We want a radio-controlled truck that kids of eight and up build themselves from pin-and-beam blocks: a cab, an open back and an arm with a mock cannon that they pose by hand. It doesn't shoot. It's for our own online shop, US first, about 100,000 a year. It's a mid-priced toy, so cost matters, but a flimsy one comes straight back to us. Parcels get dropped from about a metre, and most of our returns are "it arrived dead" or "the wheel broke off", so think about both.

Parked on a shelf it should stay within 320 mm long, 190 wide and 200 high, and under 700 g. It runs indoors on hard floors and low carpet at 4 km/h or better, for 20 minutes on a charge. It should turn round in a 2 m wide room and have 10 mm of air under its belly. Kids lean on things, so allow for 50 N on the cab roof, anywhere. The arm has to stay where it's put. It must pass ASTM F963, and nobody gets at the battery without a tool.

It has to join the blocks our customers already own: holes 8 mm apart, 4.9 mm across, with counterbores of 6.2 mm by 0.8 deep; beams 7.4 mm wide and 7.8 thick; cross-shaped axles 4.8 mm across. The two-channel 2.4 GHz handset exists. So does the USB charging lead, which takes 4.8 V nickel packs with a two-pin SM plug. The maker is a toy moulding shop. They can fit the block moulds to 0.02 mm, but don't count on that anywhere else, and they have only a short assembly bench, so leave as much of the building as you can to the customer.

**Design reasoning**

The hard part is that a child assembles this truck, then drives it into furniture and leans on it. I size it at the brief's limits: 700 g, 50 N on the roof, low carpet. With rolling resistance at a tenth of the weight, it needs about 0.7 N of push.

**One closed core, blocks round it**

I could sell motors, receiver and battery as separate blocks that the customer wires up. That saves bench work, but every plug is then a chance of "arrived dead". Instead, one closed core holds both motors, their gears, the board and the battery, and leaves the factory tested. Only two cross sockets for shafts and 28 pin holes on the 8 mm grid lead out of it. The rest ships as loose blocks, which survive a drop better than a built truck.

The axles stand 25 pitches apart, 200 mm, with the core within 4 mm of midway, so each carries about half the weight. The core's underside lies 14.8 mm below the axles. Tyres of 56 mm leave 13.2 mm of air; 48 mm tyres would leave 9.2 and miss the target.

**Drive**

One motor drives a solid rear axle. A motor for each rear wheel could steer too, but then the front wheels would only be dragged along. A differential would ease turns at the price of more gears for a child to fit. I accept some scrub.

A 130-size brushed motor runs at about 10,200 rpm on 4.8 V, with 1.5 N mm. Two spur stages of 10 to 36 teeth give 12.96 to 1, and a 12 to 20 bevel pair on the axle makes it 21.6. That is 472 rpm, or 5.0 km/h. At 75% efficiency the axle gets 24 N mm, which is 0.87 N at the tyre against 0.7 needed. Equal bevels would leave 0.52 N, so carpet would load the motor past its rating.

Stalled, the last spur stage carries 58 N mm at a 9 mm radius, so 6.5 N on a tooth 2.9 mm wide: about 15 MPa, easy for acetal on nylon. Each rear wheel sits on a three-pin hub, whose sleeve stops against the outer bearing block. However hard a child pushes the wheel on, the tyre can't reach the chassis.

**Steering without a stalled motor**

A cheap way to steer is to run a motor against a stop and let a spring centre it. Holding a turn would then take 0.8 A at 4.8 V, nearly 4 W of heat in a closed box. I put a rotary position sensor on the steering gearbox's output, so that the controller stops the motor at the set angle. Both gearboxes use the same case, plate and gears, so they share moulds.

The output shaft carries a 12-tooth pinion of module 1, which moves a rack. Pegs on the knuckles' 24 mm arms run in the rack's slots. The guide stops the rack at 8.2 mm each way, which is 20° of lock; much beyond that, the tyres would meet the side beams. On a 200 mm wheelbase this gives a turning circle of about 1.35 m over the outer tyre.

The worst case is steering at a standstill. The front tyres carry 3.4 N. With friction of 1 and a lever of 10.6 mm (8 mm of trail combined with a quarter of the tread width), they need about 36 N mm. On carpet, rolling round kingpins 28 mm away adds 10. At full lock the arm's lever shrinks to 22.6 mm, so the rack needs 2.0 N and the pinion 12.2 N mm. The motor's rated torque gives 12.6. Rack friction comes out of that margin and may briefly exceed it; stalled, the motor gives 37. Its heat in repeated turns is to be tested.

**Front wheels that get leaned on**

Each wheel's centre is 28 mm outside its kingpin. If a child leans on one edge of the roof, most of the 50 N goes to one wheel. I allow for all of it: 1,400 N mm. On an acetal pin of 4.88 mm held only at its top, that is 123 MPa against a strength of about 65. So I hold each kingpin at both ends, 16 mm apart, with L beams below and a seven-hole beam tying them across the car. The end force is then 88 N, acting 4.9 mm from the knuckle's bearing edge: 38 MPa. That leaves out the notch at the collar's sharp foot, right beside that edge. A factor of 1.7 would use up the strength, so the foot needs a radius, and the knuckle room for it. Leaning on the visor, 42 mm ahead of the axle, tips the truck on its nose: 50 N there outweighs the truck's own 6 N, which acts about 100 mm behind the axle. So the lower bumper beam has a foot along its front, 80 mm wide, with 11 mm of air under it. It lands once the truck has tipped 12°. The visor's edge then lies 7.5 mm ahead of the foot, and 50 N there turns with 375 N mm; the truck's weight, about 140 mm behind the foot, holds with 840. The kingpin is solid between its split ends, to carry the bending from the wheel.

**Pins and blocks**

Beams, frames, panels and most connectors are ABS, which keeps its size and takes colour well. At this volume all of them are injection moulded. Beams part in their middle plane, have 0.6° of draft, and are cored 2.4 mm deep from both faces between the holes, which leaves a 3 mm web.

Pins are acetal, because they must spring and slide. A solid press-fit pin would be hard for a child to pull out, so mine are tubes with a 1.3 mm slit at each end. A 5.12 mm bead opens in the counterbore, and its 22° back closes the legs again when the pin is pulled. The gate sits on a flat of the collar, 2.5 mm from the axis, so a 0.5 mm stub still clears the 3.1 mm counterbore radius. Cross holes are loose round the axle except for two pads, 0.04 mm tight across the pair. These fits need the 0.02 mm moulds. The gearboxes can't count on them: a gear pin 0.02 mm tight in the motor plate, or pilots 0.01 mm clear of the case's corners, would come loose or jam with a mould 0.05 mm out. So the steel pin is 0.06 mm tight in the plate and 0.12 mm loose in the case, and the plate's two pilots lie 0.11 mm clear. The pin sets the case to the gears. With the case's hole 0.05 mm too wide, the pin's end can stand 0.085 mm off centre, which takes 0.06 mm of the 0.09 mm backlash between the teeth.

Knuckles and rack are nylon, running against acetal and ABS, except that the pegs run nylon on nylon in their slots. Tyres are natural rubber, cured in a mould with four tread segments and stretched over the rims.

The arm turns on two split acetal pins, sprung to 5.1 mm in 4.9 mm holes. I put the arm with its cannon at 45 g. Even with all of that at the tip, 109 mm out, it asks for 0.048 N m. I estimate the friction at 0.07, still to be tested. Sprung acetal slackens over months, and losing a third would be too much, so the test needs aged pins.

**Power and wiring**

Four AA nickel-metal hydride cells give 4.8 V and 1,000 mAh. Cadmium cells stand being left flat better, and toys are left flat, but they would rule out a later sale in the EU. So the controller stops the motors when the pack falls to 4.0 V. Twenty minutes allows an average of 3 A; the drive motor takes 2 A even when stalled. Both motors stalled take 2.8 A, inside the SM plug's 3 A.

The pack lies under the board, held by a 1 mm foam strip in a 0.7 mm gap. That suits the largest cells; a pack over 0.3 mm thinner would rattle, so the strip must be thicker. The lid has two tabs and one captive M3 screw in a brass insert, so opening it takes a tool and the screw can't get lost. The two motors lie diagonally, so the board has two opposite corners cut away to pass them. The motor and sensor leads have keyed plugs; the battery lead is laced through the board, so a tug doesn't reach its solder. No wire leaves the core.

**Building and mending it**

The bench assembles two gearboxes, drops them into the tub, adds board, knob and cover, drives four screws from below, then fits pack and lid. The customer builds rails, rear axle, front frame, steering, deck, cab and arm, and pushes the rear wheels on last. A front wheel must go on its stub axle before the knuckle goes on its kingpin, while a thumb can back the axle's head. A front wheel knocked off later means taking the knuckle out again.

**Check against the brief**

- Size: met parked, at 290 × 164 × 173 mm. With arm and cannon pointed straight up it reaches about 230 mm.
- Mass: met by estimate, about 600 g.
- Speed: met by calculation, 5.0 km/h. Pull on carpet is to be tested.
- Twenty minutes: met on the cells' rated capacity.
- Turning in 2 m: 1.35 m by geometry. The solid axle will widen it, so to be tested.
- Belly clearance: met, 11 mm under the bumper's foot and 13.2 mm under the core.
- 50 N anywhere on the roof: met by calculation for the nose, but not shown for the kingpins until the collar's notch is counted in. A push more than about 12 mm ahead of the front axle still tips the truck, but only by 12°, until the bumper's foot catches it. The knuckles and the pinned joints of cab and bumper are to be tested.
- Arm holds its pose: to be tested.
- Wheels that stay on: not shown. Only a press fit that slides on with 7 to 22 N holds each front wheel on its stub axle and each rear hub on the rear axle. The stub axles need a catch outside the rim. So does the rear axle, which now ends inside the hubs and must be made longer to reach through the rims.
- Existing blocks, handset and charging lead: the block sizes, voltage and plug match; pairing and a full charge are to be tested.
- Battery behind a tool: met. ASTM F963 and the one-metre parcel drop: to be tested.
- Close moulds for the blocks alone: met by calculation for the gear pin's holes and the pilots, which allow for moulds 0.05 mm out either way. Not met for the output gears' cross sockets, whose pads would run from 0.01 mm loose to 0.09 tight. They and the core's pin holes need wider fits, unless the maker can hold 0.02 mm there too.
- Bench work: limited to the core. Cost: not costed, and 65 moulded shapes are a large outlay on tools; quotes for both must come before release.

Two more weak spots remain. The shaft openings aren't sealed, so this stays an indoor toy. And a truck left switched on still draws about 40 mA after the motors have stopped, which would empty even a full pack in 25 hours. The controller must be able to cut its own supply, which the circuit doesn't allow yet; how well the hydride cells stand being flat is to be tested.

design.py (build123d, millimetres) builds the pieces and their assembly, and ends with product, the parts list, where each made piece names the folder of its shop programs. Its other words: bodies: what moves as one, the first standing still; joins: how the copies of a body hold; joints: a tree, each at 0 in the pose drawn; holds_by: the pair that keeps a setting, or hand, or load; flexible: thin and springy; stops: copies that meet at the end of a range; loops: pins that close a linkage; couples: gears, screws, belts and cables; rolls: how it runs on the floor; cables: drawn only; order: each copy with the way it comes from, and how far; show: about six seconds of the product at work; along: threaded on before the wire is fixed; yearly: how many are made in a year; spec: the ratings, loads, sizes and flows of such a product; drives: what moves each axis; tools: tool points with their payload. Part 1 of 3:

FILE: design.py
"""Radio-controlled building-block truck: pin-and-beam blocks round a powered core."""

import math
from contextlib import contextmanager
from functools import cache, partial

from build123d import *


# ---- The block system (sizes of the common 8 mm pin-and-beam standard)
PITCH = 8
WIDE, THICK = 7.4, 7.8  # a beam across, and along its holes
ROUND, HALF = WIDE / 2, THICK / 2
HOLE, BORE, BORE_DEEP = 4.9, 6.2, 0.8  # pin hole and its counterbores
SEAT, RELIEF = HALF - BORE_DEEP, 2.95
POCKET_WIDE, POCKET_DEEP, RING = 5, 2.4, 3.6  # coring between the holes
PIN, PIN_BORE, COLLAR = 4.88, 3.2, 6  # a pin is a tube that slips into its hole
SLIT, SLIT_DEEP = 1.3, 6.5  # and each end is split into two legs
GATE_FLAT = 2.5  # from a pin's axis to the flat on its collar, where the gate's stub stands clear of the counterbores
RIDGE, RIDGE_WIDE = 4.96, 0.8  # a narrow ridge along each leg gives the friction
LIP, LIP_WIDE, LIP_RAMP = 5.12, 3.2, 22  # the bead on the back of each leg; its ramp shuts the legs when the pin is pulled
SPRUNG = 0.2  # a pivot's split pin or clip is bent by this much
AXLE, RIB = 4.8, 1.84  # cross axle
TIP_PLAY, FLANK_PLAY = 0.1, 0.06  # a cross hole is clear of its axle all round,
PAD_GRIP, PAD_LONG, PAD_RAMP = 0.04, 2, 0.5  # but for two pads at opposite tips, which spring its boss oval: it slides on with 7 to 22 N
BLIND_PAD = 4.8  # the pads' length in a blind socket
SHANK = 7.1  # fluted shank of the connectors
DRAFT = 0.6
BEND = 53.13  # bent beam: a 3-4-5 triangle
FRAME_X, FRAME_Y = 3, 2  # frame: pitches from its middle to the corner holes

# ---- Curved panels: X along the panel, Y across it, Z out of the skin
SKIN, CROWN, CROWN_FLAT = 1.3, 20, 2
TOP = PITCH + ROUND
CROWN_AT = (CROWN_FLAT, TOP - CROWN)
LOBE = 2 * PITCH  # the far row of holes
PANEL_PITCHES, SPINE_END = 10, 4.3
BLOCK_CORING = [(3.9, 9.8), (3.9, 5.4), (13.2, 5.4), (12.4, 6.9), (8.5, 8.9)]
BOSS_R, PIN_WAY, PIN_WAY_FLOOR = 4.3, (6, 3), 5.5  # the boss under the skin; the side panel's way for a pin
# outline of the skin from its wide end to its tip, and the pitches that carry a spine hole
CAB_FAIRING = ([(12, 18), (23.5, 17.3), (35.5, -1), (31, -HALF)], (2, 3))
SHIELD_FAIRING = ([(12, 18), (41, 16.5), (50.5, -1), (46.5, -HALF)], (2, 3, 4))
FIN = ([(12, 18), (76, 8.5), (83, -1), (78.5, -HALF)], (2, 3, 4))
TIP_R = 1.5  # no panel ends in a point
PANEL_NOTCH = [(2.4, 0), (3.8, 2), (5.2, 0)]  # in the straight edge, between end block and spine: X, depth
FAIRING_NOTCH = [(4, 0), (4.2, 1.2), (10.4, 1.2), (11.6, 0)]
FIN_MARK, FIN_MARK_R = (79.5, 0), 1  # the round mark inside a fin's tip

# ---- Wheels
TYRE_R, TYRE_HALF, TREAD_DEEP, TREAD_BLOCKS, GROOVE = 28, 14, 0.9, 24, 1.2
RIM_R, RIM_SEAT, RIM_HALF, FLANGE = 19.6, 17.9, 13.6, 1.3
STRETCH = 0.45  # the tyre's beads are smaller than their seat by this
HUB_AT, HUB_CIRCLE = 1.5, PITCH  # the rim's hub from its middle; radius of its six pin holes
TRACK = 136
END_FLOAT = 0.2  # of a wheel against its bearing
DRUM_R, DRUM_LONG, BARREL_LONG = 15.2, 14, 31.8
BARREL_SOCKETS = (16, 14.5)  # their depths, at the breech and the muzzle

# ---- Layout, in pitches: x from the cab's front post, y from the centre line, z in layers
AXLE_LAYER, FRONT_AXLE, REAR_AXLE, SIDE = 2, 4, 29, 5
ARM_ROOT, ARM_ANGLE, SHIELD_TILT = (19, 0, 7), 64, 8
ARM_TIP = (-4, 0, 13)  # on the arm's own grid
CORE_AT = 16

# ---- Steering
KINGPIN, RACK_AT, LOCK = 3, 6, 20
STEER_ARM = (RACK_AT - KINGPIN) * PITCH
RACK_TRAVEL = round(STEER_ARM * math.sin(math.radians(LOCK)), 1)
PEG, KINGPIN_BORE, WHEEL_BORE, WHEEL_MOUTH = 3.6, 5, 4.96, 5.2
PINION_TEETH, PINION_SHIFT = 12, 0.3  # module 1
RACK_LINE = PITCH - PINION_TEETH / 2 - PINION_SHIFT  # above the middle of its layer
RACK_FOOT, RACK_WIDE = -2.8, 7
GUIDE_HALF = 3 * PITCH + ROUND

# ---- Bevel pair on the rear axle, module 1
BEVEL_SMALL, BEVEL_LARGE = 12, 20

# ---- Core, from the middle of its output axis
CORE_X, CORE_Y, CORE_CORNER, WALL = 51.9, 27.9, 3, 1.5
CORE_BOTTOM, CORE_WAIST, CORE_SEAM, CORE_TOP = -14.8, 4, 12, 19.9
CORE_FLOOR, CORE_ROOF = CORE_BOTTOM + WALL, 18.7
BAY_X, BAY_Y, BAY_TOP, BAY_WALL, DECK = 33.9, 26.4, 2.1, 1.1, 3.3
PACK, PACK_X = (58.4, 51.5, 14.8), 4.2  # four sleeved AA cells side by side, at IEC 60086's largest size; its plug lies before it
FOAM, FOAM_THICK, FOAM_CORNER = (30, 6), 1, 2  # the strip on the lid that steadies the pack
LID_THICK, LID_LEDGE, LID_PLAY = 1.4, 0.4, 0.1
BAY_FLOOR = CORE_BOTTOM + LID_THICK
TAB_Y, TAB_WIDE, TAB_THICK, TAB_END = 10, 6, 1, 36.6  # the lid's two tabs hook over the tub's floor
LID_SCREW, LID_SEAT, LID_BOSS = (-29.6, 11), -12.3, -10.7  # its captive screw, the seat of the head, the top of the lid's boss
SCREW_D, SCREW_PITCH, SCREW_LONG, SCREW_NECK, NECK_LONG = 3, 0.5, 10, 2.3, 6  # M3
INSERT_D, INSERT_LONG = 4, 4  # brass, set by heat
INSERT_Z = LID_SEAT + NECK_LONG  # sunk so far that the thread backs right out before it meets the lid
SIDE_LUGS, END_LUG_X = (-3, 3), 7  # pitches: first hole of each side lug; the end lugs' row
BOARD_Z, BOARD_THICK = 6, 1.6
BOARD_X, BOARD_Y, BOARD_BAND = 35, 25, 7.5
POSTS = [(-31, -21), (0, -21), (0, 21), (31, 21)]
POST_SEAT = 4.4
SWITCH_PADS = [(0, -6), (0, 6)]  # carry the board under a hand on the knob
LAMPS, LENS = [(-24, -9), (-24, -15)], 3
MOTOR_SOCKETS, SENSOR_SOCKET = [(0, 12), (0, -12)], (-5.2, 9.2)  # the middle of their pins
MOTOR_LANES = (17.3, 5.3)  # where a motor's two cores pass its socket, inside the cover's post and outside the switch
LEAD_PADS, LEAD_LOOP, LEAD_PITCH, LEAD_HOLE = (-27, -9), 6, 2.5, 1.4  # the battery lead is laced through the board before its pads
LEAD_WINDOW = (7.2, 8.4)  # in the deck; the in-line socket passes through it
PH, ZH = ((5.9, 4.5, 6), 2, 7.5), ((6, 3.5, 4.5), 1.5, 5.5)  # JST, two and three pins: the socket's body, pitch, height with the plug
SM_SOCKET, SM_PLUG, SM_NOSE = (15, 7.6, 5.6), (9, 5.8, 4.2), 7  # JST SM in-line pair
SM_AT = (-29.6, -12.5)  # where its halves meet
SOCKET_OFF = 0.55  # a socket's body from its pins
DOME_R, DOME_TOP, KNOB_R, KNOB_SKIRT = 18, 25.6, 11, 22.7
KNOB_FLANGE, KNOB_TOP = 11.9, 30  # the flange keeps the knob under the dome
SWITCH, STEM, SWITCH_TRAVEL = 8.5, (3, 2), 2
PILOT, CLEAR = 1.7, 2.5  # holes for 2.2 mm tapping screws
GRIP = 0.06  # of the press fits that the factory makes

# ---- Gearbox: X to the motor's side, Y up, Z inward from the core's end
MODULE, SMALL, LARGE, SHIFT = 0.5, 10, 36, 0.35
MOTOR_AT, IDLER_AT = (12, 11), (11.5, -0.5)
CASE_FACE, CASE_BOSS, PLATE_AT, MOTOR_FACE = 2.1, 4.9, 13, 14.5
CASE_SCREWS = [(-12.5, 8), (21.5, -8.8)]
CASE_PILOTS = [(-13.2, -9.5), (22.2, 8.9)]  # each 0.11 clear of its corner at the root, and more at the tip; the gear pin sets the case
OUTPUT_HUB, OUTPUT_NECK, OUTPUT_STUB, STUB_FLAT = 7.4, 3.9, 3, 1  # the stub's flat, from its axis, turns the steering sensor
SENSOR_R, SENSOR_BACK, SENSOR_THICK, SENSOR_ROTOR = 5.5, 6.5, 2.2, 5
SENSOR_PEG, SENSOR_PEGS, SENSOR_LUGS = 1.4, [(-4.5, -3.5), (-4.5, 3.5)], [(x, SENSOR_R) for x in (-5.5, -3.7, -1.9)]
STUB_END = MOTOR_FACE + SENSOR_THICK - 0.1
GEAR_PIN, GEAR_PIN_LONG, GEAR_PIN_AT = 2, 12, 3.2  # shut in between two blind holes
MOTOR_D, MOTOR_FLAT, MOTOR_LONG, MOTOR_NOSE, MOTOR_SHAFT = 20.1, 15.1, 25, 6.15, 2  # size 130


# ======== Sketches and features that the blocks share
def grid(*cells):
    return [tuple(PITCH * v for v in cell) for cell in cells]


def row(count):
    return [(k, 0) for k in range(count)]


def polar(radius, angle):
    return radius * math.cos(angle), radius * math.sin(angle)


def across(x):
    """The plane square to X at x."""
    return Plane.YZ.offset(x)


def level(z):
    return Plane.XY.offset(z)


@cache
def cross(tip_play=0.0, flank_play=0.0):
    """Section of a cross axle, or of a hole with this play."""
    with BuildSketch() as section:
        Rectangle(AXLE + 1, RIB + flank_play)
        Rectangle(RIB + flank_play, AXLE + 1)
        Circle((AXLE + tip_play) / 2, mode=Mode.INTERSECT)
    return section.sketch


@cache
def cross_room(depth, pads, long):
    """The room of a cross hole below Z = 0. The middle of its two pads lies so far down, on X."""
    face, back = (AXLE - PAD_GRIP) / 2, AXLE / 2 + TIP_PLAY
    with BuildPart() as room:
        extrude(cross(TIP_PLAY, FLANK_PLAY), amount=-depth)
        with BuildSketch(Plane.XZ.shift_origin((0, 0, -pads)).rotated((0, 0, -30))):
            Polygon((face, -long / 2), (back, -long / 2 - PAD_RAMP), (back, long / 2 + PAD_RAMP), (face, long / 2), align=None)
            mirror(about=Plane.YZ)
        revolve(axis=Axis.Z, revolution_arc=60, mode=Mode.SUBTRACT)
    return room.part


@cache
def fluted():
    with BuildSketch() as section:
        Circle(SHANK / 2)
        with PolarLocations(SHANK / 2 + 1.8, 4, 45):
            Circle(2.3, mode=Mode.SUBTRACT)
    return section.sketch


@cache
def pin_hole():
    """The room of a pin hole along Z, with a drafted counterbore at each end."""
    end, rim = HALF + 0.1, BORE / 2
    with BuildPart() as room:
        with BuildSketch(Plane.XZ):
            Polygon((0, -end), (rim + 0.02, -end), (rim - 0.02, -SEAT), (HOLE / 2, -SEAT),
                    (HOLE / 2, SEAT), (rim - 0.02, SEAT), (rim + 0.02, end), (0, end), align=None)
        revolve(axis=Axis.Z)
    return room.part


@cache
def lip_room():
    """The gap along Y behind a pin hole, in which the pin's lip opens"""
    with BuildPart() as room:
        with BuildSketch(Plane.XZ):
            Polygon((SEAT, RELIEF), (SEAT - 0.2, -13), (SEAT + 1.3, -13), (SEAT + 1.05, RELIEF), align=None)
        extrude(amount=HALF + 0.2, both=True)
    return room.part


@cache
def inner_relief():
    """In place of a counterbore that no side core can reach: a groove that is open toward -Z"""
    with BuildPart() as room:
        with BuildSketch(across(SEAT - 1)):
            with BuildLine():
                Polyline((-RELIEF, 0.1), (-3.2, -13), (3.2, -13), (RELIEF, 0.1))
                ThreePointArc((RELIEF, 0.1), (0, RELIEF - 0.01), (-RELIEF, 0.1))
            make_face()
        extrude(amount=3)
        add(lip_room(), mode=Mode.INTERSECT)
    return room.part


@cache
def side_hole():
    """The room of a pin hole along X that is drawn from -X alone."""
    with BuildPart() as room:
        with Locations(Rot(0, 90, 0)):
            add(pin_hole())
        split(bisect_by=across(SEAT), keep=Keep.BOTTOM)
        add(inner_relief())
    return room.part


def cut(tool, places):
    with Locations(places):
        add(tool, mode=Mode.SUBTRACT)


def cross_socket(plane, depth, pads=HALF, long=PAD_LONG):
    """A cross hole that goes in from the plane, against its normal."""
    cut(cross_room(depth, pads, long), [plane.location])


def blind_socket(plane, depth):
    """A cross hole whose pads run out into its floor, so that its core draws."""
    cross_socket(plane, depth, depth - BLIND_PAD / 2, BLIND_PAD)


def cross_hole(plane):
    """A cross hole through a beam whose middle lies in the plane, led in from both faces."""
    cross_socket(plane.offset(HALF), THICK)
    with BuildSketch(mode=Mode.PRIVATE) as mouth:
        Rectangle(AXLE + 0.2, RIB + 0.2)
        Rectangle(RIB + 0.2, AXLE + 0.2)
    for face in (plane.offset(HALF), plane.reverse().offset(HALF)):
        extrude(face * mouth.sketch, amount=-1, taper=5, mode=Mode.SUBTRACT)


def strips(legs, width, ends):
    """A slot (round ends) or a bar (square ends) along each leg."""
    with BuildSketch() as plan:
        for start, end in legs:
            a, b = (Vector(*p) for p in grid(start, end))
            with Locations(Location((a + b) / 2, math.degrees(math.atan2((b - a).Y, (b - a).X)))):
                (SlotCenterToCenter if ends == "round" else Rectangle)((b - a).length, width)
    return plan.sketch


def coring(legs, holes, corners=()):
    """The pockets between the holes of a beam."""
    bars = strips(legs, POCKET_WIDE, "square")
    with BuildSketch() as plan:
        add(bars)
        with Locations(grid(*holes)):
            Circle(RING, mode=Mode.SUBTRACT)
        for corner in grid(*corners):
            with Locations(corner):
                Circle(RING + 0.3, mode=Mode.SUBTRACT)
    return plan.sketch


def core_both_faces(plan):
    pockets = extrude(level(HALF) * plan, amount=-POCKET_DEEP, taper=1, mode=Mode.SUBTRACT)
    mirror(pockets, Plane.XY, mode=Mode.SUBTRACT)


# ======== Beams: holes along Z
L_HOLES = row(5) + [(0, 1), (0, 2)]
T_HOLES = [(0, -1), (0, 1)] + row(3)
BENT_ARM = [(6 + k * math.cos(math.radians(BEND)), k * math.sin(math.radians(BEND))) for k in (1, 2)]
BENT_HOLES, BENT_CROSSES = row(7)[1:] + BENT_ARM[:1], [(0, 0), BENT_ARM[1]]
DOUBLE_HOLES, DOUBLE_CROSSES = row(7)[1:] + [(8, 2), (8, 3)], [(0, 0), (8, 4)]
FRAME_HOLES = [(x, y) for x in range(-FRAME_X, FRAME_X + 1, 2) for y in (-FRAME_Y, FRAME_Y)]
FRAME_SIDE_HOLES = [(x, y) for x in (-2, 0, 2) for y in (-FRAME_Y, FRAME_Y)]
FRAME_END_HOLES = [(x, y) for x in (-FRAME_X, FRAME_X) for y in (-1, 0, 1)]
BUMPER_HOLES, FOOT_DEEP, FOOT_THICK = row(11), 17, 3  # the foot's depth from the middle of its beam leaves 11 mm of air


def flat_beam(legs, holes, corners=()):
    with BuildPart() as beam:
        extrude(strips(legs, WIDE, "round"), amount=HALF, both=True, taper=DRAFT)
        core_both_faces(coring(legs, holes, corners))
        cut(pin_hole(), grid(*holes))
    return beam.part


def make_beam(holes):
    return flat_beam([((0, 0), (holes - 1, 0))], row(holes))


def make_bumper():
    """A beam with a foot along its front, on which the truck's nose lands when a child leans on the visor"""
    length = BUMPER_HOLES[-1][0] * PITCH
    with BuildPart() as bumper:
        add(flat_beam([(BUMPER_HOLES[0], BUMPER_HOLES[-1])], BUMPER_HOLES))
        with BuildSketch(mode=Mode.PRIVATE) as foot:
            with Locations((length / 2, ROUND - 0.4 + FOOT_THICK / 2)):
                RectangleRounded(length, FOOT_THICK, 1)
        for end in (HALF, -FOOT_DEEP):
            extrude(foot.sketch, amount=end, taper=DRAFT)
    return bumper.part


def make_spacer():
    with BuildPart() as spacer:
        with BuildSketch():
            Circle(ROUND)
        extrude(amount=HALF, both=True, taper=DRAFT)
        cut(pin_hole(), [(0, 0)])
    return spacer.part


def make_l_beam():
    return flat_beam([((0, 0), (4, 0)), ((0, 0), (0, 2))], L_HOLES, [(0, 0)])


def make_t_beam():
    return flat_beam([((0, -1), (0, 1)), ((0, 0), (2, 0))], T_HOLES, [(0, 0)])


def make_bent_beam():
    legs = [((0, 0), (6, 0)), ((6, 0), BENT_ARM[1])]
    with BuildPart() as beam:
        extrude(strips(legs, WIDE, "round"), amount=HALF, both=True, taper=DRAFT)
        core_both_faces(coring(legs, BENT_HOLES + BENT_CROSSES))
        cut(pin_hole(), grid(*BENT_HOLES))
        for place, turn in zip(grid(*BENT_CROSSES), (0, BEND)):
            cross_hole(Plane((*place, 0), polar(1, math.radians(turn)), (0, 0, 1)))
    return beam.part


def make_double_bent_beam():
    legs = [((0, 0), (6, 0)), ((6, 0), (8, 2)), ((8, 2), (8, 4))]
    slot = [((6.7, 0.7), (7.3, 1.3))]
    with BuildPart() as beam:
        extrude(strips(legs, WIDE, "round"), amount=HALF, both=True, taper=DRAFT)
        core_both_faces(coring(legs[::2], DOUBLE_HOLES + DOUBLE_CROSSES))
        cut(pin_hole(), grid(*DOUBLE_HOLES))
        for place in grid(*DOUBLE_CROSSES):
            cross_hole(Plane((*place, 0)))
        for width, depth in ((HOLE + 0.1, HALF), (BORE, BORE_DEEP)):
            step = extrude(level(HALF) * strips(slot, width, "round"), amount=-depth, taper=1, mode=Mode.SUBTRACT)
            mirror(step, Plane.XY, mode=Mode.SUBTRACT)
    return beam.part


def make_frame():
    long, short = 2 * FRAME_X * PITCH, 2 * FRAME_Y * PITCH
    sides = [((-FRAME_X, y), (FRAME_X, y)) for y in (-FRAME_Y, FRAME_Y)]
    with BuildPart() as frame:
        with BuildSketch():
            RectangleRounded(long + THICK, short + THICK, HALF)
        extrude(amount=HALF, both=True, taper=DRAFT)
        with BuildSketch(level(HALF)):
            RectangleRounded(long - THICK + 0.1, short - THICK + 0.1, 0.6)
        window = extrude(amount=-HALF, taper=DRAFT, mode=Mode.SUBTRACT)
        mirror(window, Plane.XY, mode=Mode.SUBTRACT)
        core_both_faces(coring(sides, FRAME_HOLES))
        with Locations(grid(*FRAME_SIDE_HOLES)):  # the tubes of the side holes stand in the pockets
            Cylinder(3.5, POCKET_WIDE + 0.4, rotation=(90, 0, 0))
        cut(pin_hole(), grid(*FRAME_HOLES))
        cut(side_hole(), [Location(p, math.copysign(90, -p[1])) for p in grid(*FRAME_SIDE_HOLES)])
        cut(side_hole(), [Location(p, 180 * (p[0] > 0)) for p in grid(*FRAME_END_HOLES)])
    return frame.part


# ======== Pins and axles: along X, the first pitch at the origin
PIN_TIP, COLLAR_AT = HALF - 0.05, SEAT + 0.1  # from the middle of a pitch, outward and inward


def pin_nose(at, way):
    """Points of a pin's profile from its shank to the middle of its tip."""
    return [(at + way * x, r) for x, r in ((PIN_TIP - 0.15, PIN / 2), (PIN_TIP, PIN / 2 - 0.1), (PIN_TIP, 0))]


def pin_lips(at, way):
    """The two beads that drop into the counterbore. They keep clear of the slit, so that the shut legs pass the hole."""
    crest = SEAT + (LIP - PIN) / 2 / math.tan(math.radians(LIP_RAMP))
    bead = [(SEAT, 2), (SEAT, PIN / 2), (crest, LIP / 2), (crest + 0.1, LIP / 2), (PIN_TIP - 0.15, PIN / 2), (PIN_TIP - 0.15, 2)]
    with BuildPart() as lips:
        with BuildSketch():
            Polygon(*[(at + way * x, r) for x, r in bead], align=None)
        revolve(axis=Axis.X)
        Box(8 * PITCH, PITCH, LIP_WIDE, mode=Mode.INTERSECT)
    return lips.part


def pin_ridges(start, end):
    """The two friction ridges, led in at both ends."""
    with BuildPart() as ridges:
        with BuildSketch():
            Polygon((start, 2.3), (start + 0.6, RIDGE / 2), (end - 0.6, RIDGE / 2), (end, 2.3), align=None)
        revolve(axis=Axis.X)
        Box(8 * PITCH, PITCH, RIDGE_WIDE, mode=Mode.INTERSECT)
    return ridges.part


def spring_end(at, way, bore_deep):
    """Gives the pitch of a pin at this X its beads, ridges, bore and slit."""
    add([pin_lips(at, way), pin_ridges(at - SEAT, at + SEAT)])
    with BuildSketch(Plane((at + way * PIN_TIP, 0, 0), (0, 1, 0), (way, 0, 0))) as bore:
        Circle(PIN_BORE / 2)
    extrude(bore.sketch, amount=-bore_deep, taper=DRAFT, mode=Mode.SUBTRACT)
    with BuildSketch() as slit:
        with Locations((at + way * PITCH / 2, 0)):
            SlotOverall(2 * SLIT_DEEP, SLIT)
    extrude(slit.sketch, amount=HALF, both=True, mode=Mode.SUBTRACT)


def gate_flat():
    with Locations((PITCH / 2, GATE_FLAT, 0)):
        Box(PITCH / 4, COLLAR, COLLAR, align=(Align.CENTER, Align.MIN, Align.CENTER), mode=Mode.SUBTRACT)


KINGPIN_HOLLOW = SLIT_DEEP - 0.6  # the depth of its two bores
WINDOW_AT = PITCH + 0.7  # the middle of a long pin's window


def make_pin(pitches, kingpin=False):
    """A tube whose split ends spring in their holes. A kingpin is smooth and solid between its legs"""
    last, far = (pitches - 1) * PITCH, PITCH - COLLAR_AT
    with BuildPart() as pin:
        with BuildSketch():
            Polygon(*pin_nose(0, -1)[::-1], (COLLAR_AT, PIN / 2), (COLLAR_AT, COLLAR / 2), (far, COLLAR / 2), (far, PIN / 2),
                    *pin_nose(last, 1), align=None)
        revolve(axis=Axis.X)
        gate_flat()
        for at, way in ((0, -1), (last, 1)):
            spring_end(at, way, KINGPIN_HOLLOW if kingpin else last / 2 + PIN_TIP)
        if pitches == 3 and not kingpin:  # the middle pitch springs beside a window
            add(pin_ridges(PITCH - 2.6, PITCH + 3.6))
            with BuildSketch():
                with Locations((WINDOW_AT, 0)):
                    SlotOverall(SLIT_DEEP, SLIT)
            extrude(amount=HALF, both=True, mode=Mode.SUBTRACT)
    return pin.part


def make_pivot_pin():
    """A tube that is split along its length, so that it presses on its holes as a spring. Its collar keeps it in place."""
    end, near, outside, bore = PIN_TIP, COLLAR_AT, (HOLE + SPRUNG) / 2, (PIN_BORE + SPRUNG) / 2
    with BuildPart() as pin:
        with BuildSketch():
            Polygon((PITCH / 2, bore - 0.05), (-end, bore + 0.03), (-end, 2.35), (1 - end, outside), (near, outside), (near, outside + 0.3),
                    (PITCH / 2, outside + 0.3), align=None)
        revolve(axis=Axis.X)
        mirror(about=across(PITCH / 2))
        with Locations((PITCH / 2, 0, HALF)):
            Box(3 * PITCH, SLIT, THICK, mode=Mode.SUBTRACT)
    return pin.part


def cross_rod(start, end):
    """A length of cross axle along X, its ends led in."""
    with BuildPart() as rod:
        with BuildSketch():
            Polygon((start, 0), (start, 1.9), (start + 0.6, AXLE / 2 + 0.1), (end - 0.6, AXLE / 2 + 0.1), (end, 1.9), (end, 0), align=None)
        revolve(axis=Axis.X)
        extrude(across(start - 1) * cross(), amount=end - start + 2, mode=Mode.INTERSECT)
    return rod.part


def make_axle(pitches):
    return cross_rod(-HALF, (pitches - 1) * PITCH + HALF)


def make_axle_pin():
    with BuildPart() as pin:
        with BuildSketch():
            Polygon(*pin_nose(0, -1)[::-1], (COLLAR_AT, PIN / 2), (COLLAR_AT, COLLAR / 2), (PITCH / 2, COLLAR / 2), (PITCH / 2, 0), align=None)
        revolve(axis=Axis.X)
        gate_flat()
        add(cross_rod(COLLAR_AT, PITCH + HALF - 0.1))
        spring_end(0, -1, SLIT_DEEP)
    return pin.part


STUB_LONG = TRACK / 2 + HUB_AT + HALF + 1.5 - SIDE * PITCH  # from the kingpin's plane to the tip


def make_stub_axle():
    with BuildPart() as axle:
        add(cross_rod(-HALF - 0.8, STUB_LONG))
        with BuildSketch(across(-HALF - 0.15)):  # head
            Circle(COLLAR / 2 + 0.2)
        extrude(amount=-1)
    return axle.part


# ======== Connectors
def connector(*ends):
    """An eye along Z with a fluted socket along X to each end."""
    with BuildPart() as body:
        with BuildSketch():
            Circle(ROUND)
        extrude(amount=HALF, both=True, taper=DRAFT)
        for end in ends:
            mouth = Plane((end, 0, 0), (0, 1, 0), (end, 0, 0))
            extrude(mouth * fluted(), amount=-(abs(end) - 1.5))
            blind_socket(mouth, abs(end) - PITCH / 2 - 0.05)
        cut(pin_hole(), [(0, 0)])
    return body.part


def make_eye_connector():
    return connector(PITCH + HALF)


def make_straight_connector():
    return connector(-PITCH - HALF, PITCH + HALF)


def make_stay():
    return connector(2 * PITCH + HALF)


def spool():
    """A waisted barrel along Y."""
    with BuildPart() as body:
        with BuildSketch():
            Polygon((0, -HALF), (ROUND, -HALF), (ROUND, -2.8), (3.3, -2.6), (3.3, 2.6), (ROUND, 2.8), (ROUND, HALF), (0, HALF), align=None)
        revolve(axis=Axis.Y)
    return body.part


def make_bush():
    """A spool that is split along one rib of its axle, and springs shut on the two beside it"""
    with BuildPart() as bush:
        add(spool())
        with BuildSketch(Plane.XZ):
            Rectangle(AXLE + 1, RIB)
            Circle((AXLE - SPRUNG) / 2, mode=Mode.INTERSECT)
            with Locations((0, -AXLE / 2 - 0.1)):
                Rectangle(RIB + 0.1, WIDE, align=(Align.CENTER, Align.MIN))
        extrude(amount=HALF, both=True, mode=Mode.SUBTRACT)
    return bush.part


def make_toggle(swivel=False):
    """A spool on a socket. The swivel's round bore is slit, and springs shut on a cross axle"""
    mouth = across(PITCH + HALF)
    with BuildPart() as toggle:
        add(spool())
        with BuildSketch(across(1.5)):
            RectangleRounded(THICK - 0.2, SHANK + 0.2, 1.6)
        extrude(amount=2.5)
        extrude(mouth * fluted(), amount=-PITCH)
        blind_socket(mouth, THICK + 0.05)
        if swivel:
            Cylinder((AXLE - SPRUNG) / 2, THICK, rotation=(90, 0, 0), mode=Mode.SUBTRACT)
            with Locations((0, 0, -ROUND)):
                Box(1, THICK, ROUND, mode=Mode.SUBTRACT)
        else:
            cross_socket(Plane.XZ.offset(HALF), THICK)
            with Locations((0, 0, HALF), (0, 0, -HALF)):  # slits that let the spool spring
                Box(1, 4.4, 3.6, mode=Mode.SUBTRACT)
    return toggle.part


def make_cross_block():
    """A pin hole along Z between two cross holes along Y."""
    with BuildPart() as block:
        with BuildSketch(Plane.XZ):
            SlotCenterToCenter(2 * PITCH, WIDE)
        extrude(amount=HALF, both=True)
        with BuildSketch(Plane.XZ):  # the waist between the two cheeks
            Rectangle(4 * PITCH, PITCH)
            Rectangle(2 * RING, PITCH, mode=Mode.SUBTRACT)
            with Locations((-PITCH, 0), (PITCH, 0)):
                Circle(3.45, mode=Mode.SUBTRACT)
            Rectangle(2 * PITCH, 2.6, mode=Mode.SUBTRACT)
        extrude(amount=2.7, both=True, mode=Mode.SUBTRACT)
        cut(pin_hole(), [(0, 0)])
        for x in (-PITCH, PITCH):
            cross_socket(Plane((x, -HALF, 0), (1, 0, 0), (0, -1, 0)), THICK)
    return block.part


def make_corner_connector():
    """Three pin holes, each square to the other two."""
    with BuildPart() as body:
        with BuildSketch():
            Circle(ROUND + 0.1)
        extrude(amount=HALF, both=True, taper=DRAFT)
        for turn in (0, 90):
            with BuildSketch(Plane((0, 0, 0), polar(1, math.radians(turn)), polar(1, math.radians(turn - 90)))):
                with Locations((PITCH, 0)):
                    Circle(ROUND)
                with Locations((PITCH / 2 + 0.6, 0)):
                    Rectangle(5.2, 5.8)
            extrude(amount=HALF, both=True)
        cut(pin_hole(), [(0, 0)])
        cut(side_hole(), [Location((PITCH, 0, 0), 90), Pos(0, PITCH)])
    return body.part


def make_pin_sleeve():
    """A ring along Z with a friction pin along X."""
    shoulder = PITCH - COLLAR_AT
    with BuildPart() as sleeve:
        with BuildSketch():
            Circle(ROUND)
        extrude(amount=HALF, both=True, taper=DRAFT)
        with BuildSketch():
            Polygon((1, 0), (1, COLLAR / 2), (shoulder, COLLAR / 2), (shoulder, PIN / 2), *pin_nose(PITCH, 1), align=None)
        revolve(axis=Axis.X)
        spring_end(PITCH, 1, THICK - 0.1)
        cut(pin_hole(), [(0, 0)])
    return sleeve.part


def make_barrel():
    with BuildPart() as barrel:
        extrude(across(-HALF) * fluted(), amount=BARREL_LONG)
        for mouth, depth in zip((across(-HALF).reverse(), across(BARREL_LONG - HALF)), BARREL_SOCKETS):
            blind_socket(mouth, depth)
    return barrel.part


# ======== Curved panels
def crown(inset, floor):
    """Section across a panel, Y and Z: all that lies inset under the skin's outside, down to floor."""
    lean = math.atan2(-CROWN_AT[1], LOBE - CROWN_AT[0])
    on_crown = lambda angle: Vector(*CROWN_AT) + Vector(*polar(CROWN - inset, angle))
    edge, draft = (LOBE + ROUND - inset, 0), 0.02 if inset < SKIN else -0.02
    with BuildSketch() as section:
        with BuildLine():
            Polyline(edge, (edge[0] + floor * draft, floor), (-HALF, floor), (-HALF, TOP - inset), (CROWN_FLAT, TOP - inset))
            ThreePointArc((CROWN_FLAT, TOP - inset), on_crown(1), on_crown(lean))
            RadiusArc(on_crown(lean), edge, ROUND - inset)
        make_face()
    return section.sketch


def end_block(full):
    """The block at a panel's wide end, with its holes along X. A side panel's has no holes at its back corner."""
    holes = [(0, PITCH), (LOBE, 0)] + [(0, 0), (PITCH, 0)] * full
    outline = crown(0, -ROUND)
    with BuildPart() as block:
        with BuildSketch(across(-ROUND)) as face:
            add(outline)
            fillet(face.vertices().group_by(Axis.Y)[0], 3.4)
            if not full:
                Polygon((-5, -5), (LOBE - ROUND + 0.1, -5), (LOBE - ROUND - 0.1, 4.2), (-5, 4.2), align=None, mode=Mode.SUBTRACT)
        extrude(amount=ROUND + HALF + 0.2)
        split(bisect_by=Plane((HALF, 0, 0), z_dir=(1, 0, -0.015)), keep=Keep.BOTTOM)
        with BuildSketch(across(-ROUND)):  # coring
            Polygon(*BLOCK_CORING, align=None)
        extrude(amount=5.8, taper=1, mode=Mode.SUBTRACT)
    return block.part, [(0, y, z) for y, z in holes]


def spine(first, last):
    """The beam under the skin's straight edge, over these pitches."""
    start, end = first * PITCH - SPINE_END, last * PITCH + SPINE_END
    with BuildPart() as beam:
        with BuildSketch(Plane.XZ.offset(HALF)) as side:
            Polygon((start + 0.1, PITCH - HALF), (end - 0.1, PITCH - HALF), (end, TOP - 0.5), (start, TOP - 0.5), align=None)
            fillet(side.vertices().group_by(Axis.Y)[0], 3.3)
        extrude(amount=-THICK - 0.2)
        split(bisect_by=Plane((0, HALF, PITCH), z_dir=(0, 1, -0.015)), keep=Keep.BOTTOM)
    return beam.part


def skin_boss():
    """The boss of a pin hole that goes through the skin."""
    with BuildPart() as boss:
        with BuildSketch(level(TOP)):
            Circle(BOSS_R)
        extrude(amount=-TOP - 1, taper=DRAFT)
        extrude(Pos(0, -LOBE, 0) * (across(-PITCH) * crown(0.3, -0.5)), amount=2 * PITCH, mode=Mode.INTERSECT)
        with BuildSketch():
            Circle(ROUND + 0.15)
        extrude(amount=HALF, both=True, taper=DRAFT)
    return boss.part


def pierce_skin(places):
    cut(pin_hole(), places)
    with BuildSketch(level(TOP)) as mouths:
        with Locations(places):
            Circle(BORE / 2 + 0.2)
    extrude(mouths.sketch, amount=HALF - 0.2 - TOP, taper=1, mode=Mode.SUBTRACT)


def edge_notch(points):
    """The room of a notch in the skin's straight edge."""
    with BuildPart() as room:
        with BuildSketch():
            Polygon((points[-1][0], -HALF - 1), *[(x, deep - HALF) for x, deep in points[::-1]], (points[0][0], -HALF - 1), align=None)
        extrude(amount=TOP + 1, dir=(0, 0, 1))
    return room.part


def gate_dimple(x):
    with Locations((x, 0.5, TOP + 4.7)):
        Sphere(5, mode=Mode.SUBTRACT)


def fairing(shape, hand):
    outline, stations = shape
    block, end_holes = end_block(True)
    outside, inside = crown(0, -0.5), crown(SKIN, -1)
    with BuildPart() as panel:
        extrude(across(0) * outside, amount=outline[-2][0] + 1)
        extrude(across(0) * inside, amount=outline[-2][0] + 1, mode=Mode.SUBTRACT)
        with BuildSketch(level(-PITCH)) as plan:
            Polygon((-1, -5), (-1, outline[0][1]), *outline, (outline[-1][0] - 1.5, -5), align=None)
            fillet(plan.vertices().sort_by(Axis.X)[-1], TIP_R)
        extrude(amount=3 * PITCH, dir=(0, 0, 1), mode=Mode.INTERSECT)
        add(edge_notch(FAIRING_NOTCH), mode=Mode.SUBTRACT)
        if shape is FIN:
            with Locations((*FIN_MARK, TOP - SKIN)):
                Cylinder(FIN_MARK_R, 0.3, mode=Mode.SUBTRACT)
        add(block)
        add(spine(stations[0], stations[-1]))
        with Locations((PITCH, LOBE)):
            add(skin_boss())
        cut(side_hole(), end_holes)
        cut(lip_room(), [(0, y) for _, y, z in end_holes if z == 0])
        cut(side_hole(), [Location((k * PITCH, 0, PITCH), 90) for k in stations])
        pierce_skin([(PITCH, LOBE)])
        gate_dimple(1.5 * PITCH)
        if hand == "right":
            mirror(about=Plane.XZ, mode=Mode.REPLACE)
    return panel.part


def make_cab_fairing(hand):
    return fairing(CAB_FAIRING, hand)


def make_shield_fairing(hand):
    return fairing(SHIELD_FAIRING, hand)


def make_fin(hand):
    return fairing(FIN, hand)


def make_side_panel():
    middle = PANEL_PITCHES * PITCH / 2
    block, end_holes = end_block(False)
    outside, inside = crown(0, -3.2), crown(SKIN, -4)
    with BuildPart() as panel:
        extrude(across(0) * outside, amount=middle)
        extrude(across(0) * inside, amount=middle, mode=Mode.SUBTRACT)
        with BuildSketch(across(0)):  # rib along the lower edge
            Polygon((-HALF, PITCH - 2), (-2.7, PITCH - 2), (-2.6, TOP - 1), (-HALF, TOP - 1), align=None)
        extrude(amount=middle)
        add(block)
        add(spine(1, 1))
        with Locations((PITCH, LOBE)):
            add(skin_boss())
        cut(side_hole(), end_holes + [Location((PITCH, 0, PITCH), 90)])
        cut(lip_room(), [(0, LOBE)])
        pierce_skin([(PITCH, LOBE)])
        with BuildSketch(level(TOP)):  # the way for a pin to the lower hole
            with Locations((PITCH, LOBE - PIN_WAY[0] / 2)):
                SlotOverall(*PIN_WAY, rotation=90)
        extrude(amount=PIN_WAY_FLOOR - TOP, taper=1, mode=Mode.SUBTRACT)
        add(edge_notch(PANEL_NOTCH), mode=Mode.SUBTRACT)
        mirror(about=across(middle))
        gate_dimple(middle)
    return panel.part


# ======== Wheels and the cannon's drum: axis along Z, +Z outward
def make_rim():
    flange, web = RIM_HALF - FLANGE, HUB_AT
    with BuildPart() as rim:
        with BuildSketch(Plane.XZ):
            Polygon((0, web), (15.4, web), (16.6, RIM_HALF - 1.6), (17.4, RIM_HALF), (RIM_R - 0.3, RIM_HALF), (RIM_R, flange + 0.2), (RIM_SEAT, flange),
                    (RIM_SEAT, -flange), (RIM_R, -flange - 0.2), (RIM_R - 0.3, -RIM_HALF), (17.4, -RIM_HALF), (16.6, 1.6 - RIM_HALF), (15.8, 0), (0, 0), align=None)
        revolve(axis=Axis.Z)
        with BuildSketch(level(HUB_AT)):
            Circle(HUB_CIRCLE + 0.6)
        extrude(amount=SEAT - 0.3, both=True, taper=1.2)
        with BuildSketch(level(HUB_AT)):
            Circle(ROUND - 0.3)
            with PolarLocations(HUB_CIRCLE, 6):
                Circle(ROUND + 0.1)
        extrude(amount=HALF, both=True, taper=1.2)
        with BuildSketch(level(web)):  # spokes
            with PolarLocations(13.7, 6):
                Rectangle(5, 1.3)
            with PolarLocations(12.1, 6, 30):
                Rectangle(7.6, 1.3)
        extrude(amount=2, taper=2)
        with BuildSketch(level(web)):  # windows between the spokes
            with PolarLocations(13.6, 12, 15):
                Circle(1.2)
        extrude(amount=-web, mode=Mode.SUBTRACT)
        cut(pin_hole(), [(*polar(HUB_CIRCLE, k * math.pi / 3), HUB_AT) for k in range(6)])
        cross_hole(level(HUB_AT))
    return rim.part


def tread_grooves():
    """One pitch of the tread's grooves, laid flat: X round the tyre, Y across it."""
    step = math.pi * TYRE_R / TREAD_BLOCKS + 0.05
    wave = [(-step, 0), (-0.72 * step, 0), (-0.45 * step, 0.8), (0.45 * step, 0.8), (0.72 * step, 0), (step, 0)]
    with BuildSketch() as plan:
        for line in (2.4, 4.4):
            Polygon(*[(x, line + y - 0.5) for x, y in wave], *[(x, line + y + 0.5) for x, y in wave[::-1]], align=None)
        with Locations((0, 10.2)):
            Rectangle(GROOVE, 10)
        mirror(about=Plane.XZ)
        with Locations((step - 0.7, 0)):
            Rectangle(1.1, 4.8)
    return plan.sketch


def make_tyre():
    bead, ledge = RIM_SEAT - STRETCH, RIM_HALF - FLANGE - 0.1
    grooves = tread_grooves()
    with BuildPart() as tyre:
        with BuildSketch(Plane.XZ):
            with BuildLine():
                Polyline((25.3, 0), (25, 9.8), (23.6, 11.3), (20, 11.1), (bead, 10), (bead, ledge), (RIM_R + 0.15, ledge + 0.2),
                         (RIM_R + 0.15, TYRE_HALF - 0.4), (24.4, TYRE_HALF))
                ThreePointArc((24.4, TYRE_HALF), (26.6, 13.2), (27.6, 11))
                TangentArc((TYRE_R, 0), (27.6, 11), tangent=(0, 1))
                mirror(about=Plane.XZ)
            make_face()
        revolve(axis=Axis.Z)
        pitch = extrude(across(TYRE_R - TREAD_DEEP - 0.3) * grooves, amount=2, dir=(1, 0, 0), mode=Mode.PRIVATE)
        with BuildSketch(Plane.XZ, mode=Mode.PRIVATE) as shoulders:  # the cross grooves run on over the shoulders
            Polygon((TYRE_R - TREAD_DEEP - 0.3, 9), (29, 9), (29, 15), (25.3, 15), (25.3, 13), (26.3, 11.6), align=None)
            mirror(about=Plane.XY)
        notches = extrude(shoulders.sketch, amount=GROOVE / 2, both=True, mode=Mode.PRIVATE)
        with PolarLocations(0, TREAD_BLOCKS):
            add(pitch + notches, mode=Mode.SUBTRACT)
    return tyre.part


HUB_PINS = [polar(1, math.radians(a)) for a in (60, 180, 300)]
HUB_SLEEVE = TRACK / 2 + HUB_AT - PITCH - (SIDE + 1) * PITCH - ROUND - END_FLOAT  # from the hub's middle to the axle's outer bearing
HUB_PADS = 3  # from the sleeve's end


def make_hub():
    """Carries a rear wheel on three pins. Its sleeve stops on the axle's bearing block and keeps the tyre off the chassis"""
    with BuildPart() as hub:
        extrude(strips([((0, 0), pin) for pin in HUB_PINS], WIDE + 0.4, "round"), amount=HALF, both=True, taper=DRAFT)
        with BuildSketch(level(-HALF)):
            Circle(ROUND)
        extrude(amount=HALF - HUB_SLEEVE, taper=DRAFT)
        cut(pin_hole(), grid(*HUB_PINS))
        cross_socket(level(-HUB_SLEEVE).reverse(), THICK, pads=HUB_PADS)
        extrude(level(HALF) * cross(TIP_PLAY + 0.14, FLANK_PLAY + 0.14), amount=THICK - HUB_SLEEVE - HALF, taper=DRAFT, mode=Mode.SUBTRACT)
    return hub.part


def make_drum():
    back, front, groove, web = -HALF, DRUM_LONG - HALF, DRUM_R - 1.4, 2.4
    ribs = [back + 0.8, back + 4.3, front - 4.3, front - 0.8]
    ridge = [point for z in ribs for point in ((groove, z - 0.8), (DRUM_R - 0.3, z - 0.65), (DRUM_R, z), (DRUM_R - 0.3, z + 0.65), (groove, z + 0.8))]
    with BuildPart() as drum:
        with BuildSketch(Plane.XZ):
            Polygon((0, back), (ROUND, back), (ROUND + 0.1, web - 1.4), (12.2, web - 1.4), (12.6, back), *ridge,
                    (12.7, front), (12.3, web + 2.8), (11.2, web + 2.4), (11, web), (ROUND + 0.1, web), (ROUND, HALF), (0, HALF), align=None)
        revolve(axis=Axis.Z)
        with BuildSketch(level(web)):
            with PolarLocations(7.3, 6):
                Circle(2.8)
        extrude(amount=1, taper=DRAFT)
        with PolarLocations(7.3, 6):
            Cylinder(1.6, DRUM_LONG, mode=Mode.SUBTRACT)
        cross_socket(level(HALF), THICK, pads=THICK - 2.5)
    return drum.part


# ======== Gears: axis along Z, a tooth on +X, but a gap there on the bevel wheel
PRESSURE, THINNING = math.radians(20), 0.09  # each tooth is thinner by this much of the module


def toothed(count, radii, half_angle):
    """An outline of teeth. radii: root, foot of the flank, its middle, tip."""
    root, foot, middle, tip = radii
    rise, fall = ([polar(r, way * half_angle(r)) for r in (foot, middle, tip)] for way in (-1, 1))
    start, heel, toe = (polar(root, a) for a in (-half_angle(foot), half_angle(foot), 2 * math.pi / count - half_angle(foot)))
    with BuildLine() as tooth:
        ThreePointArc(*rise)
        Line(rise[2], fall[2])
        ThreePointArc(*fall)
        Line(heel, toe)
        if foot > root:
            Line(start, rise[0])
            Line(fall[0], heel)
    return Face(Wire([edge.rotate(Axis.Z, 360 * k / count) for k in range(count) for edge in tooth.edges()]))


@cache
def spur(module, count, shift):
    pitch = module * count / 2
    addendum = 0.9 if shift > 0 else 1  # a pinion's teeth are shortened, so that their tips stay broad
    base, root, tip = pitch * math.cos(PRESSURE), pitch - module * (1.25 - shift), pitch + module * (addendum + shift)
    involute = lambda r: math.tan(math.acos(base / r)) - math.acos(base / r)
    half_angle = lambda r: (math.pi / 2 + 2 * shift * math.tan(PRESSURE) - THINNING) / count + involute(pitch) - involute(r)
    foot = max(base, root)
    return toothed(count, (root, foot, (foot + tip) / 2, tip), half_angle)


def bevel_teeth(count, mate, toe, heel):
    """Straight bevel teeth of module 1 that run toward the origin, from Z = heel to Z = toe."""
    cone, reach = math.atan2(count, mate), math.hypot(count, mate) / 2
    base, root, tip = math.asin(math.sin(cone) * math.cos(PRESSURE)), cone - 1.25 / reach, cone + 0.9 / reach
    involute = lambda a: math.acos(min(1, math.cos(a) / math.cos(base))) / math.sin(base) - math.acos(min(1, math.tan(base) / math.tan(a)))
    foot, sections = max(base, root), []
    for z in (toe, heel):
        half_angle = lambda r: (math.pi / 2 - THINNING) / count + involute(cone) - involute(math.atan2(r, z))
        sections.append(level(z) * toothed(count, [z * math.tan(a) for a in (root, foot, (foot + tip) / 2, tip)], half_angle))
    return sections


BEVEL_PINION_BACK, BEVEL_WHEEL_BACK = 10.8, 7.2  # from the point where the axes meet


def make_bevel_pinion():
    end = 3 * PITCH - HALF - 0.2
    sections = bevel_teeth(BEVEL_SMALL, BEVEL_LARGE, 7.4, BEVEL_PINION_BACK)
    with BuildPart() as gear:
        loft(sections, ruled=True)
        Cylinder(6.8, 2 * end, mode=Mode.INTERSECT)
        with BuildSketch(level(BEVEL_PINION_BACK)):
            Circle(ROUND + 0.1)
        extrude(amount=end - BEVEL_PINION_BACK, taper=DRAFT)
        cross_socket(level(end), end)
    return gear.part


def make_bevel_wheel():
    end, outside = 2 * PITCH - HALF - 0.2, 10.4
    sections = bevel_teeth(BEVEL_LARGE, BEVEL_SMALL, 3, BEVEL_WHEEL_BACK + 0.5)
    with BuildPart() as gear:
        loft([Rot(0, 0, 180 / BEVEL_LARGE) * s for s in sections], ruled=True)
        with BuildSketch(Plane.XZ):
            Polygon((0, 5.2), (6.2, 5.2), (7.4, 3.2), (outside - 0.1, 3.2), (outside, BEVEL_WHEEL_BACK), (0, BEVEL_WHEEL_BACK), align=None)
        revolve(axis=Axis.Z, mode=Mode.INTERSECT)
        with BuildSketch(Plane.XZ):
            Polygon((0, BEVEL_WHEEL_BACK), (outside, BEVEL_WHEEL_BACK), (outside - 0.1, 8.3), (ROUND + 0.1, 8.3), (ROUND, end), (0, end), align=None)
        revolve(axis=Axis.Z)
        cross_socket(level(end), end, pads=2.1)
    return gear.part


def make_steering_pinion():
    with BuildPart() as gear:
        extrude(spur(1, PINION_TEETH, PINION_SHIFT), amount=HALF - 0.8, both=True)
        with BuildSketch():
            Circle(ROUND)
        extrude(amount=HALF, both=True, taper=DRAFT)
        cross_socket(level(HALF), THICK)
    return gear.part


# the gearbox's gears stand at their own height on its Z
PINION_Z, IDLER_Z, OUTPUT_Z = (8.6, 12.4), (5.05, 9.5, 11.7), (5.1, 8)
PLATE_BOSS = IDLER_Z[2] + 0.15  # the face of the motor plate's boss, against which the compound gear runs


def make_motor_pinion():
    with BuildPart() as gear:
        extrude(level(PINION_Z[0]) * spur(MODULE, SMALL, SHIFT), amount=PINION_Z[1] - PINION_Z[0])
        Cylinder((MOTOR_SHAFT - GRIP) / 2, 2 * PLATE_AT, mode=Mode.SUBTRACT)
    return gear.part


def make_compound_gear():
    low, step, high = IDLER_Z
    with BuildPart() as gear:
        extrude(level(low) * spur(MODULE, SMALL, SHIFT), amount=step - low)
        extrude(level(step) * spur(MODULE, LARGE, -SHIFT), amount=high - step)
        Cylinder(GEAR_PIN / 2 + 0.08, 2 * PLATE_AT, mode=Mode.SUBTRACT)
    return gear.part


def make_output_gear():
    low, high = OUTPUT_Z
    mouth, hub, neck, stub = CASE_FACE + 0.1, OUTPUT_HUB / 2, OUTPUT_NECK / 2, OUTPUT_STUB / 2
    with BuildPart() as gear:
        extrude(level(low) * spur(MODULE, LARGE, -SHIFT), amount=high - low)
        with BuildSketch(Plane.XZ):
            Polygon((0, mouth), (hub - 0.3, mouth), (hub, mouth + 0.3), (hub, high), (hub - 0.1, 9), (neck + 0.05, 9), (neck, PLATE_AT - 0.15),
                    (stub, PLATE_AT - 0.15), (stub, STUB_END - 0.3), (stub - 0.3, STUB_END), (0, STUB_END), align=None)
        revolve(axis=Axis.Z)
        with Locations((STUB_FLAT, 0, MOTOR_FACE - 0.2)):
            Box(stub, OUTPUT_STUB, 2 * SENSOR_THICK, align=(Align.MIN, Align.CENTER, Align.MIN), mode=Mode.SUBTRACT)
        cross_socket(level(mouth).reverse(), PITCH + 0.05 - mouth, pads=2.1)
    return gear.part


# ======== Steering
KNUCKLE_REACH = TRACK / 2 + HUB_AT - HALF - END_FLOAT - SIDE * PITCH


def make_knuckle(hand):
    """Kingpin at the origin, steering arm along X, the wheel's bearing along Y."""
    axle = (FRONT_AXLE - KINGPIN) * PITCH
    with BuildPart() as knuckle:
        extrude(strips([((0, 0), (RACK_AT - KINGPIN, 0))], WIDE, "round"), amount=HALF, both=True, taper=DRAFT)
        with BuildSketch(Plane.XZ.offset(HALF)):
            with Locations((axle, 0)):
                Circle(ROUND + 0.05)
        extrude(amount=-HALF - KNUCKLE_REACH)
        with BuildSketch(level(-HALF)):
            with Locations((STEER_ARM, 0)):
                Circle(PEG / 2)
        extrude(amount=-4, taper=DRAFT)
        with BuildSketch(level(HALF)):
            with Locations((STEER_ARM - 4.7, 0)):
                RectangleRounded(13.6, POCKET_WIDE - 0.4, 2)
        extrude(amount=-6.2, taper=1, mode=Mode.SUBTRACT)
        cut(pin_hole(), [(0, 0)])
        Cylinder(KINGPIN_BORE / 2, THICK, mode=Mode.SUBTRACT)  # turns freely on the kingpin
        with BuildSketch():  # the bore is narrowest in its middle, for draft
            waist = (KNUCKLE_REACH - HALF) / 2
            Polygon((axle, -HALF), (axle + WHEEL_MOUTH / 2, -HALF), (axle + WHEEL_BORE / 2, waist), (axle + WHEEL_MOUTH / 2, KNUCKLE_REACH),
                    (axle, KNUCKLE_REACH), align=None)
        revolve(axis=Axis((axle, 0, 0), (0, 1, 0)), mode=Mode.SUBTRACT)
        if hand == "left":
            mirror(about=Plane.XZ, mode=Mode.REPLACE)
    return knuckle.part

def make_rack():
    """Along X. Its end pads stop on the guide and take the knuckles' pegs in slots."""
    pad, toothed_half, root, tip = GUIDE_HALF + RACK_TRAVEL, 17, RACK_LINE - 1.25, RACK_LINE + 0.9
    flank = lambda z: (math.pi / 2 - THINNING) / 2 - (z - RACK_LINE) * math.tan(PRESSURE)
    swing = STEER_ARM * (1 - math.cos(math.radians(LOCK)))
    with BuildPart() as rack:
        with BuildSketch(level(RACK_FOOT)):
            Rectangle(2 * pad + 1, RACK_WIDE)
            with Locations((-SIDE * PITCH, 0), (SIDE * PITCH, 0)):
                Rectangle(2 * (SIDE * PITCH - pad), RACK_WIDE + 3.6)
        extrude(amount=HALF - 0.1 - RACK_FOOT, taper=DRAFT)
        with BuildSketch(Plane.XZ):
            Polygon((-toothed_half, root), (toothed_half, root), (toothed_half + 1, HALF), (-toothed_half - 1, HALF), align=None)
            with GridLocations(math.pi, 0, 10, 1):
                Polygon((-flank(root), root), (flank(root), root), (flank(tip), tip), (-flank(tip), tip), align=None, mode=Mode.SUBTRACT)
        extrude(amount=RACK_WIDE, both=True, mode=Mode.SUBTRACT)
        with BuildSketch(level(HALF)):  # coring
            with Locations((-27.5, 0), (27.5, 0)):
                RectangleRounded(16, RACK_WIDE - 2.8, 1)
        extrude(amount=-5.1, taper=1, mode=Mode.SUBTRACT)
        with BuildSketch(level(HALF)):
            with Locations((-SIDE * PITCH, swing / 2), (SIDE * PITCH, swing / 2)):
                SlotCenterToCenter(swing + 0.6, PEG + 0.2, rotation=90)
        extrude(amount=RACK_FOOT - HALF, taper=DRAFT, mode=Mode.SUBTRACT)
    return rack.part


GUIDE_HOLES = [(k, 1) for k in range(-3, 4)]


def make_rack_guide():
    """A seven-hole beam along X with a trough beside it, in which the rack slides."""
    floor, leg = RACK_FOOT - 0.2, [(GUIDE_HOLES[0], GUIDE_HOLES[-1])]
    with BuildPart() as guide:
        with BuildSketch():
            with Locations((0, (TOP - 5.2) / 2)):
                RectangleRounded(2 * GUIDE_HALF, TOP + 5.2, 0.8)
        extrude(amount=HALF, taper=DRAFT)
        extrude(guide.faces().sort_by(Axis.Z)[0], amount=HALF, taper=DRAFT)
        with BuildSketch(level(-HALF)):  # floor
            Rectangle(2 * GUIDE_HALF - 0.4, RACK_WIDE + 2.8)
        extrude(amount=-0.5, taper=DRAFT)
        with BuildSketch(level(HALF)):
            Rectangle(2 * GUIDE_HALF + 2, RACK_WIDE + 0.4)
        extrude(amount=floor - HALF, taper=DRAFT, mode=Mode.SUBTRACT)
        core_both_faces(coring(leg, GUIDE_HOLES))
        cut(pin_hole(), grid(*GUIDE_HOLES))
    return guide.part


# ======== Core
SIDE_LUG_HOLES = [(first + k, y) for first in SIDE_LUGS for k in range(3) for y in (-SIDE, SIDE)]
END_LUG_HOLES = [(x, y) for x in (-END_LUG_X, END_LUG_X) for y in (-3, -2, -1, 1, 2, 3)]
COVER_HOLES = [(x, y) for x in (-6, 6) for y in (-3, 3)]
CORE_END = CORE_X + 0.1  # where the gearboxes' Z starts


def make_tub():
    side_rows = [((first, y), (first + 2, y)) for first in SIDE_LUGS for y in (-SIDE, SIDE)]
    end_rows = [((x, y), (x, 3 * y)) for x in (-END_LUG_X, END_LUG_X) for y in (-1, 1)]
    side_webs, end_webs = [((first + 1, -SIDE), (first + 1, SIDE)) for first in SIDE_LUGS], [((-END_LUG_X, y), (END_LUG_X, y)) for y in (-2, 2)]
    with BuildPart() as tub:
        with BuildSketch(level(CORE_WAIST), mode=Mode.PRIVATE) as waist:
            RectangleRounded(2 * CORE_X, 2 * CORE_Y, CORE_CORNER)
        extrude(waist.sketch, amount=CORE_SEAM - CORE_WAIST, taper=DRAFT)
        extrude(waist.sketch, amount=CORE_BOTTOM - CORE_WAIST, taper=DRAFT)
        # lugs: short beams on webs, to which the chassis is pinned
        for plan, end in ((strips(side_rows, WIDE, "round"), -HALF), (strips(side_webs, 2 * PITCH, "square"), -HALF),
                          (strips(end_rows, WIDE, "round"), PITCH + HALF), (strips(end_webs, 2 * PITCH, "square"), PITCH + HALF)):
            extrude(level(CORE_WAIST) * plan, amount=end - CORE_WAIST, taper=DRAFT)
        with BuildSketch(level(CORE_WAIST)):
            with Locations(grid(*[(first + 1, y) for first in SIDE_LUGS for y in (1 - SIDE, SIDE - 1)])):
                with GridLocations(7.3, 0, 2, 1):
                    Rectangle(5.9, WIDE)
        extrude(amount=WALL - THICK, taper=1, mode=Mode.SUBTRACT)
        extrude(level(PITCH + HALF) * coring(end_rows, END_LUG_HOLES), amount=WALL - THICK, taper=1, mode=Mode.SUBTRACT)
        cut(pin_hole(), grid(*SIDE_LUG_HOLES) + grid(*[(x, y, 1) for x, y in END_LUG_HOLES]))
        # the room inside, and the battery bay that stands in it
        with BuildSketch(level(CORE_SEAM)):
            RectangleRounded(2 * (CORE_X - WALL - 0.1), 2 * (CORE_Y - WALL - 0.1), CORE_CORNER - WALL)
        extrude(amount=CORE_FLOOR - CORE_SEAM, taper=DRAFT, mode=Mode.SUBTRACT)
        with BuildSketch(level(CORE_FLOOR)):
            Rectangle(2 * (BAY_X + BAY_WALL), 2 * (CORE_Y - 0.6))
            with GridLocations(0, 2 * 17, 1, 2):  # ribs that hold the motor plates
                Rectangle(2 * (CORE_END - MOTOR_FACE - 0.1), 1.4)
        extrude(amount=DECK - CORE_FLOOR, taper=DRAFT)
        with BuildSketch(level(CORE_BOTTOM)):
            RectangleRounded(2 * BAY_X, 2 * BAY_Y, 1)
        extrude(amount=BAY_TOP - CORE_BOTTOM, taper=DRAFT, mode=Mode.SUBTRACT)
        with BuildSketch(level(CORE_BOTTOM)):
            RectangleRounded(2 * (BAY_X + LID_LEDGE), 2 * (BAY_Y + LID_LEDGE), 1.5)
        extrude(amount=LID_THICK, taper=DRAFT, mode=Mode.SUBTRACT)
        with BuildSketch(level(CORE_BOTTOM)):  # mouths for the lid's tabs
            with Locations((BAY_X, -TAB_Y), (BAY_X, TAB_Y)):
                Rectangle(2 * BAY_WALL + 0.4, TAB_WIDE + 0.6)
        extrude(amount=WALL + TAB_THICK + 0.4, mode=Mode.SUBTRACT)
        with BuildSketch(level(BAY_TOP)):  # the boss of the lid's screw, against which the pack lies
            with Locations(LID_SCREW):
                Circle(ROUND + 0.2)
                Rectangle(BAY_X + LID_SCREW[0] + 0.3, 5.4, align=(Align.MAX, Align.CENTER))
        extrude(amount=LID_BOSS - BAY_TOP, taper=DRAFT)
        with BuildSketch(Plane.XZ.shift_origin((LID_SCREW[0], 0, 0)).offset(-LID_SCREW[1])):
            Polygon((0, LID_BOSS), (INSERT_D / 2 + 0.25, LID_BOSS), (INSERT_D / 2 + 0.15, INSERT_Z - 0.3), (INSERT_D / 2, INSERT_Z),
                    (INSERT_D / 2, INSERT_Z + INSERT_LONG), (INSERT_D / 2 - 0.1, BAY_TOP), (0, BAY_TOP), align=None)
        revolve(axis=Axis((*LID_SCREW, 0), (0, 0, 1)), mode=Mode.SUBTRACT)
        # posts under the board, hollow for the cover screws' heads; pads under the switch; stops behind the motors
        with BuildSketch(level(DECK)):
            with Locations(POSTS):
                Circle(ROUND)
            with Locations(SWITCH_PADS):
                Rectangle(4, 1.2)
            with PolarLocations(0, 2):
                with Locations((MOTOR_FACE + MOTOR_LONG + 0.8 - CORE_END, MOTOR_AT[0])):
                    Rectangle(1.4, 8)
        extrude(amount=BOARD_Z - DECK, taper=DRAFT)
        with BuildSketch(level(BAY_TOP)):
            with Locations(POSTS):
                Circle(2.4)
        extrude(amount=POST_SEAT - BAY_TOP, taper=1, mode=Mode.SUBTRACT)
        with Locations([(x, y, POST_SEAT) for x, y in POSTS]):
            Cylinder(CLEAR / 2, 4, mode=Mode.SUBTRACT)
        with Locations((LEAD_PADS[0] - LEAD_LOOP / 2, LEAD_PADS[1], BAY_TOP)):
            Box(*LEAD_WINDOW, 4, mode=Mode.SUBTRACT)
        with GridLocations(2 * CORE_X, 0, 2, 1):  # ways for the two shafts
            Cylinder(COLLAR / 2, 6, rotation=(0, 90, 0), mode=Mode.SUBTRACT)
    return tub.part
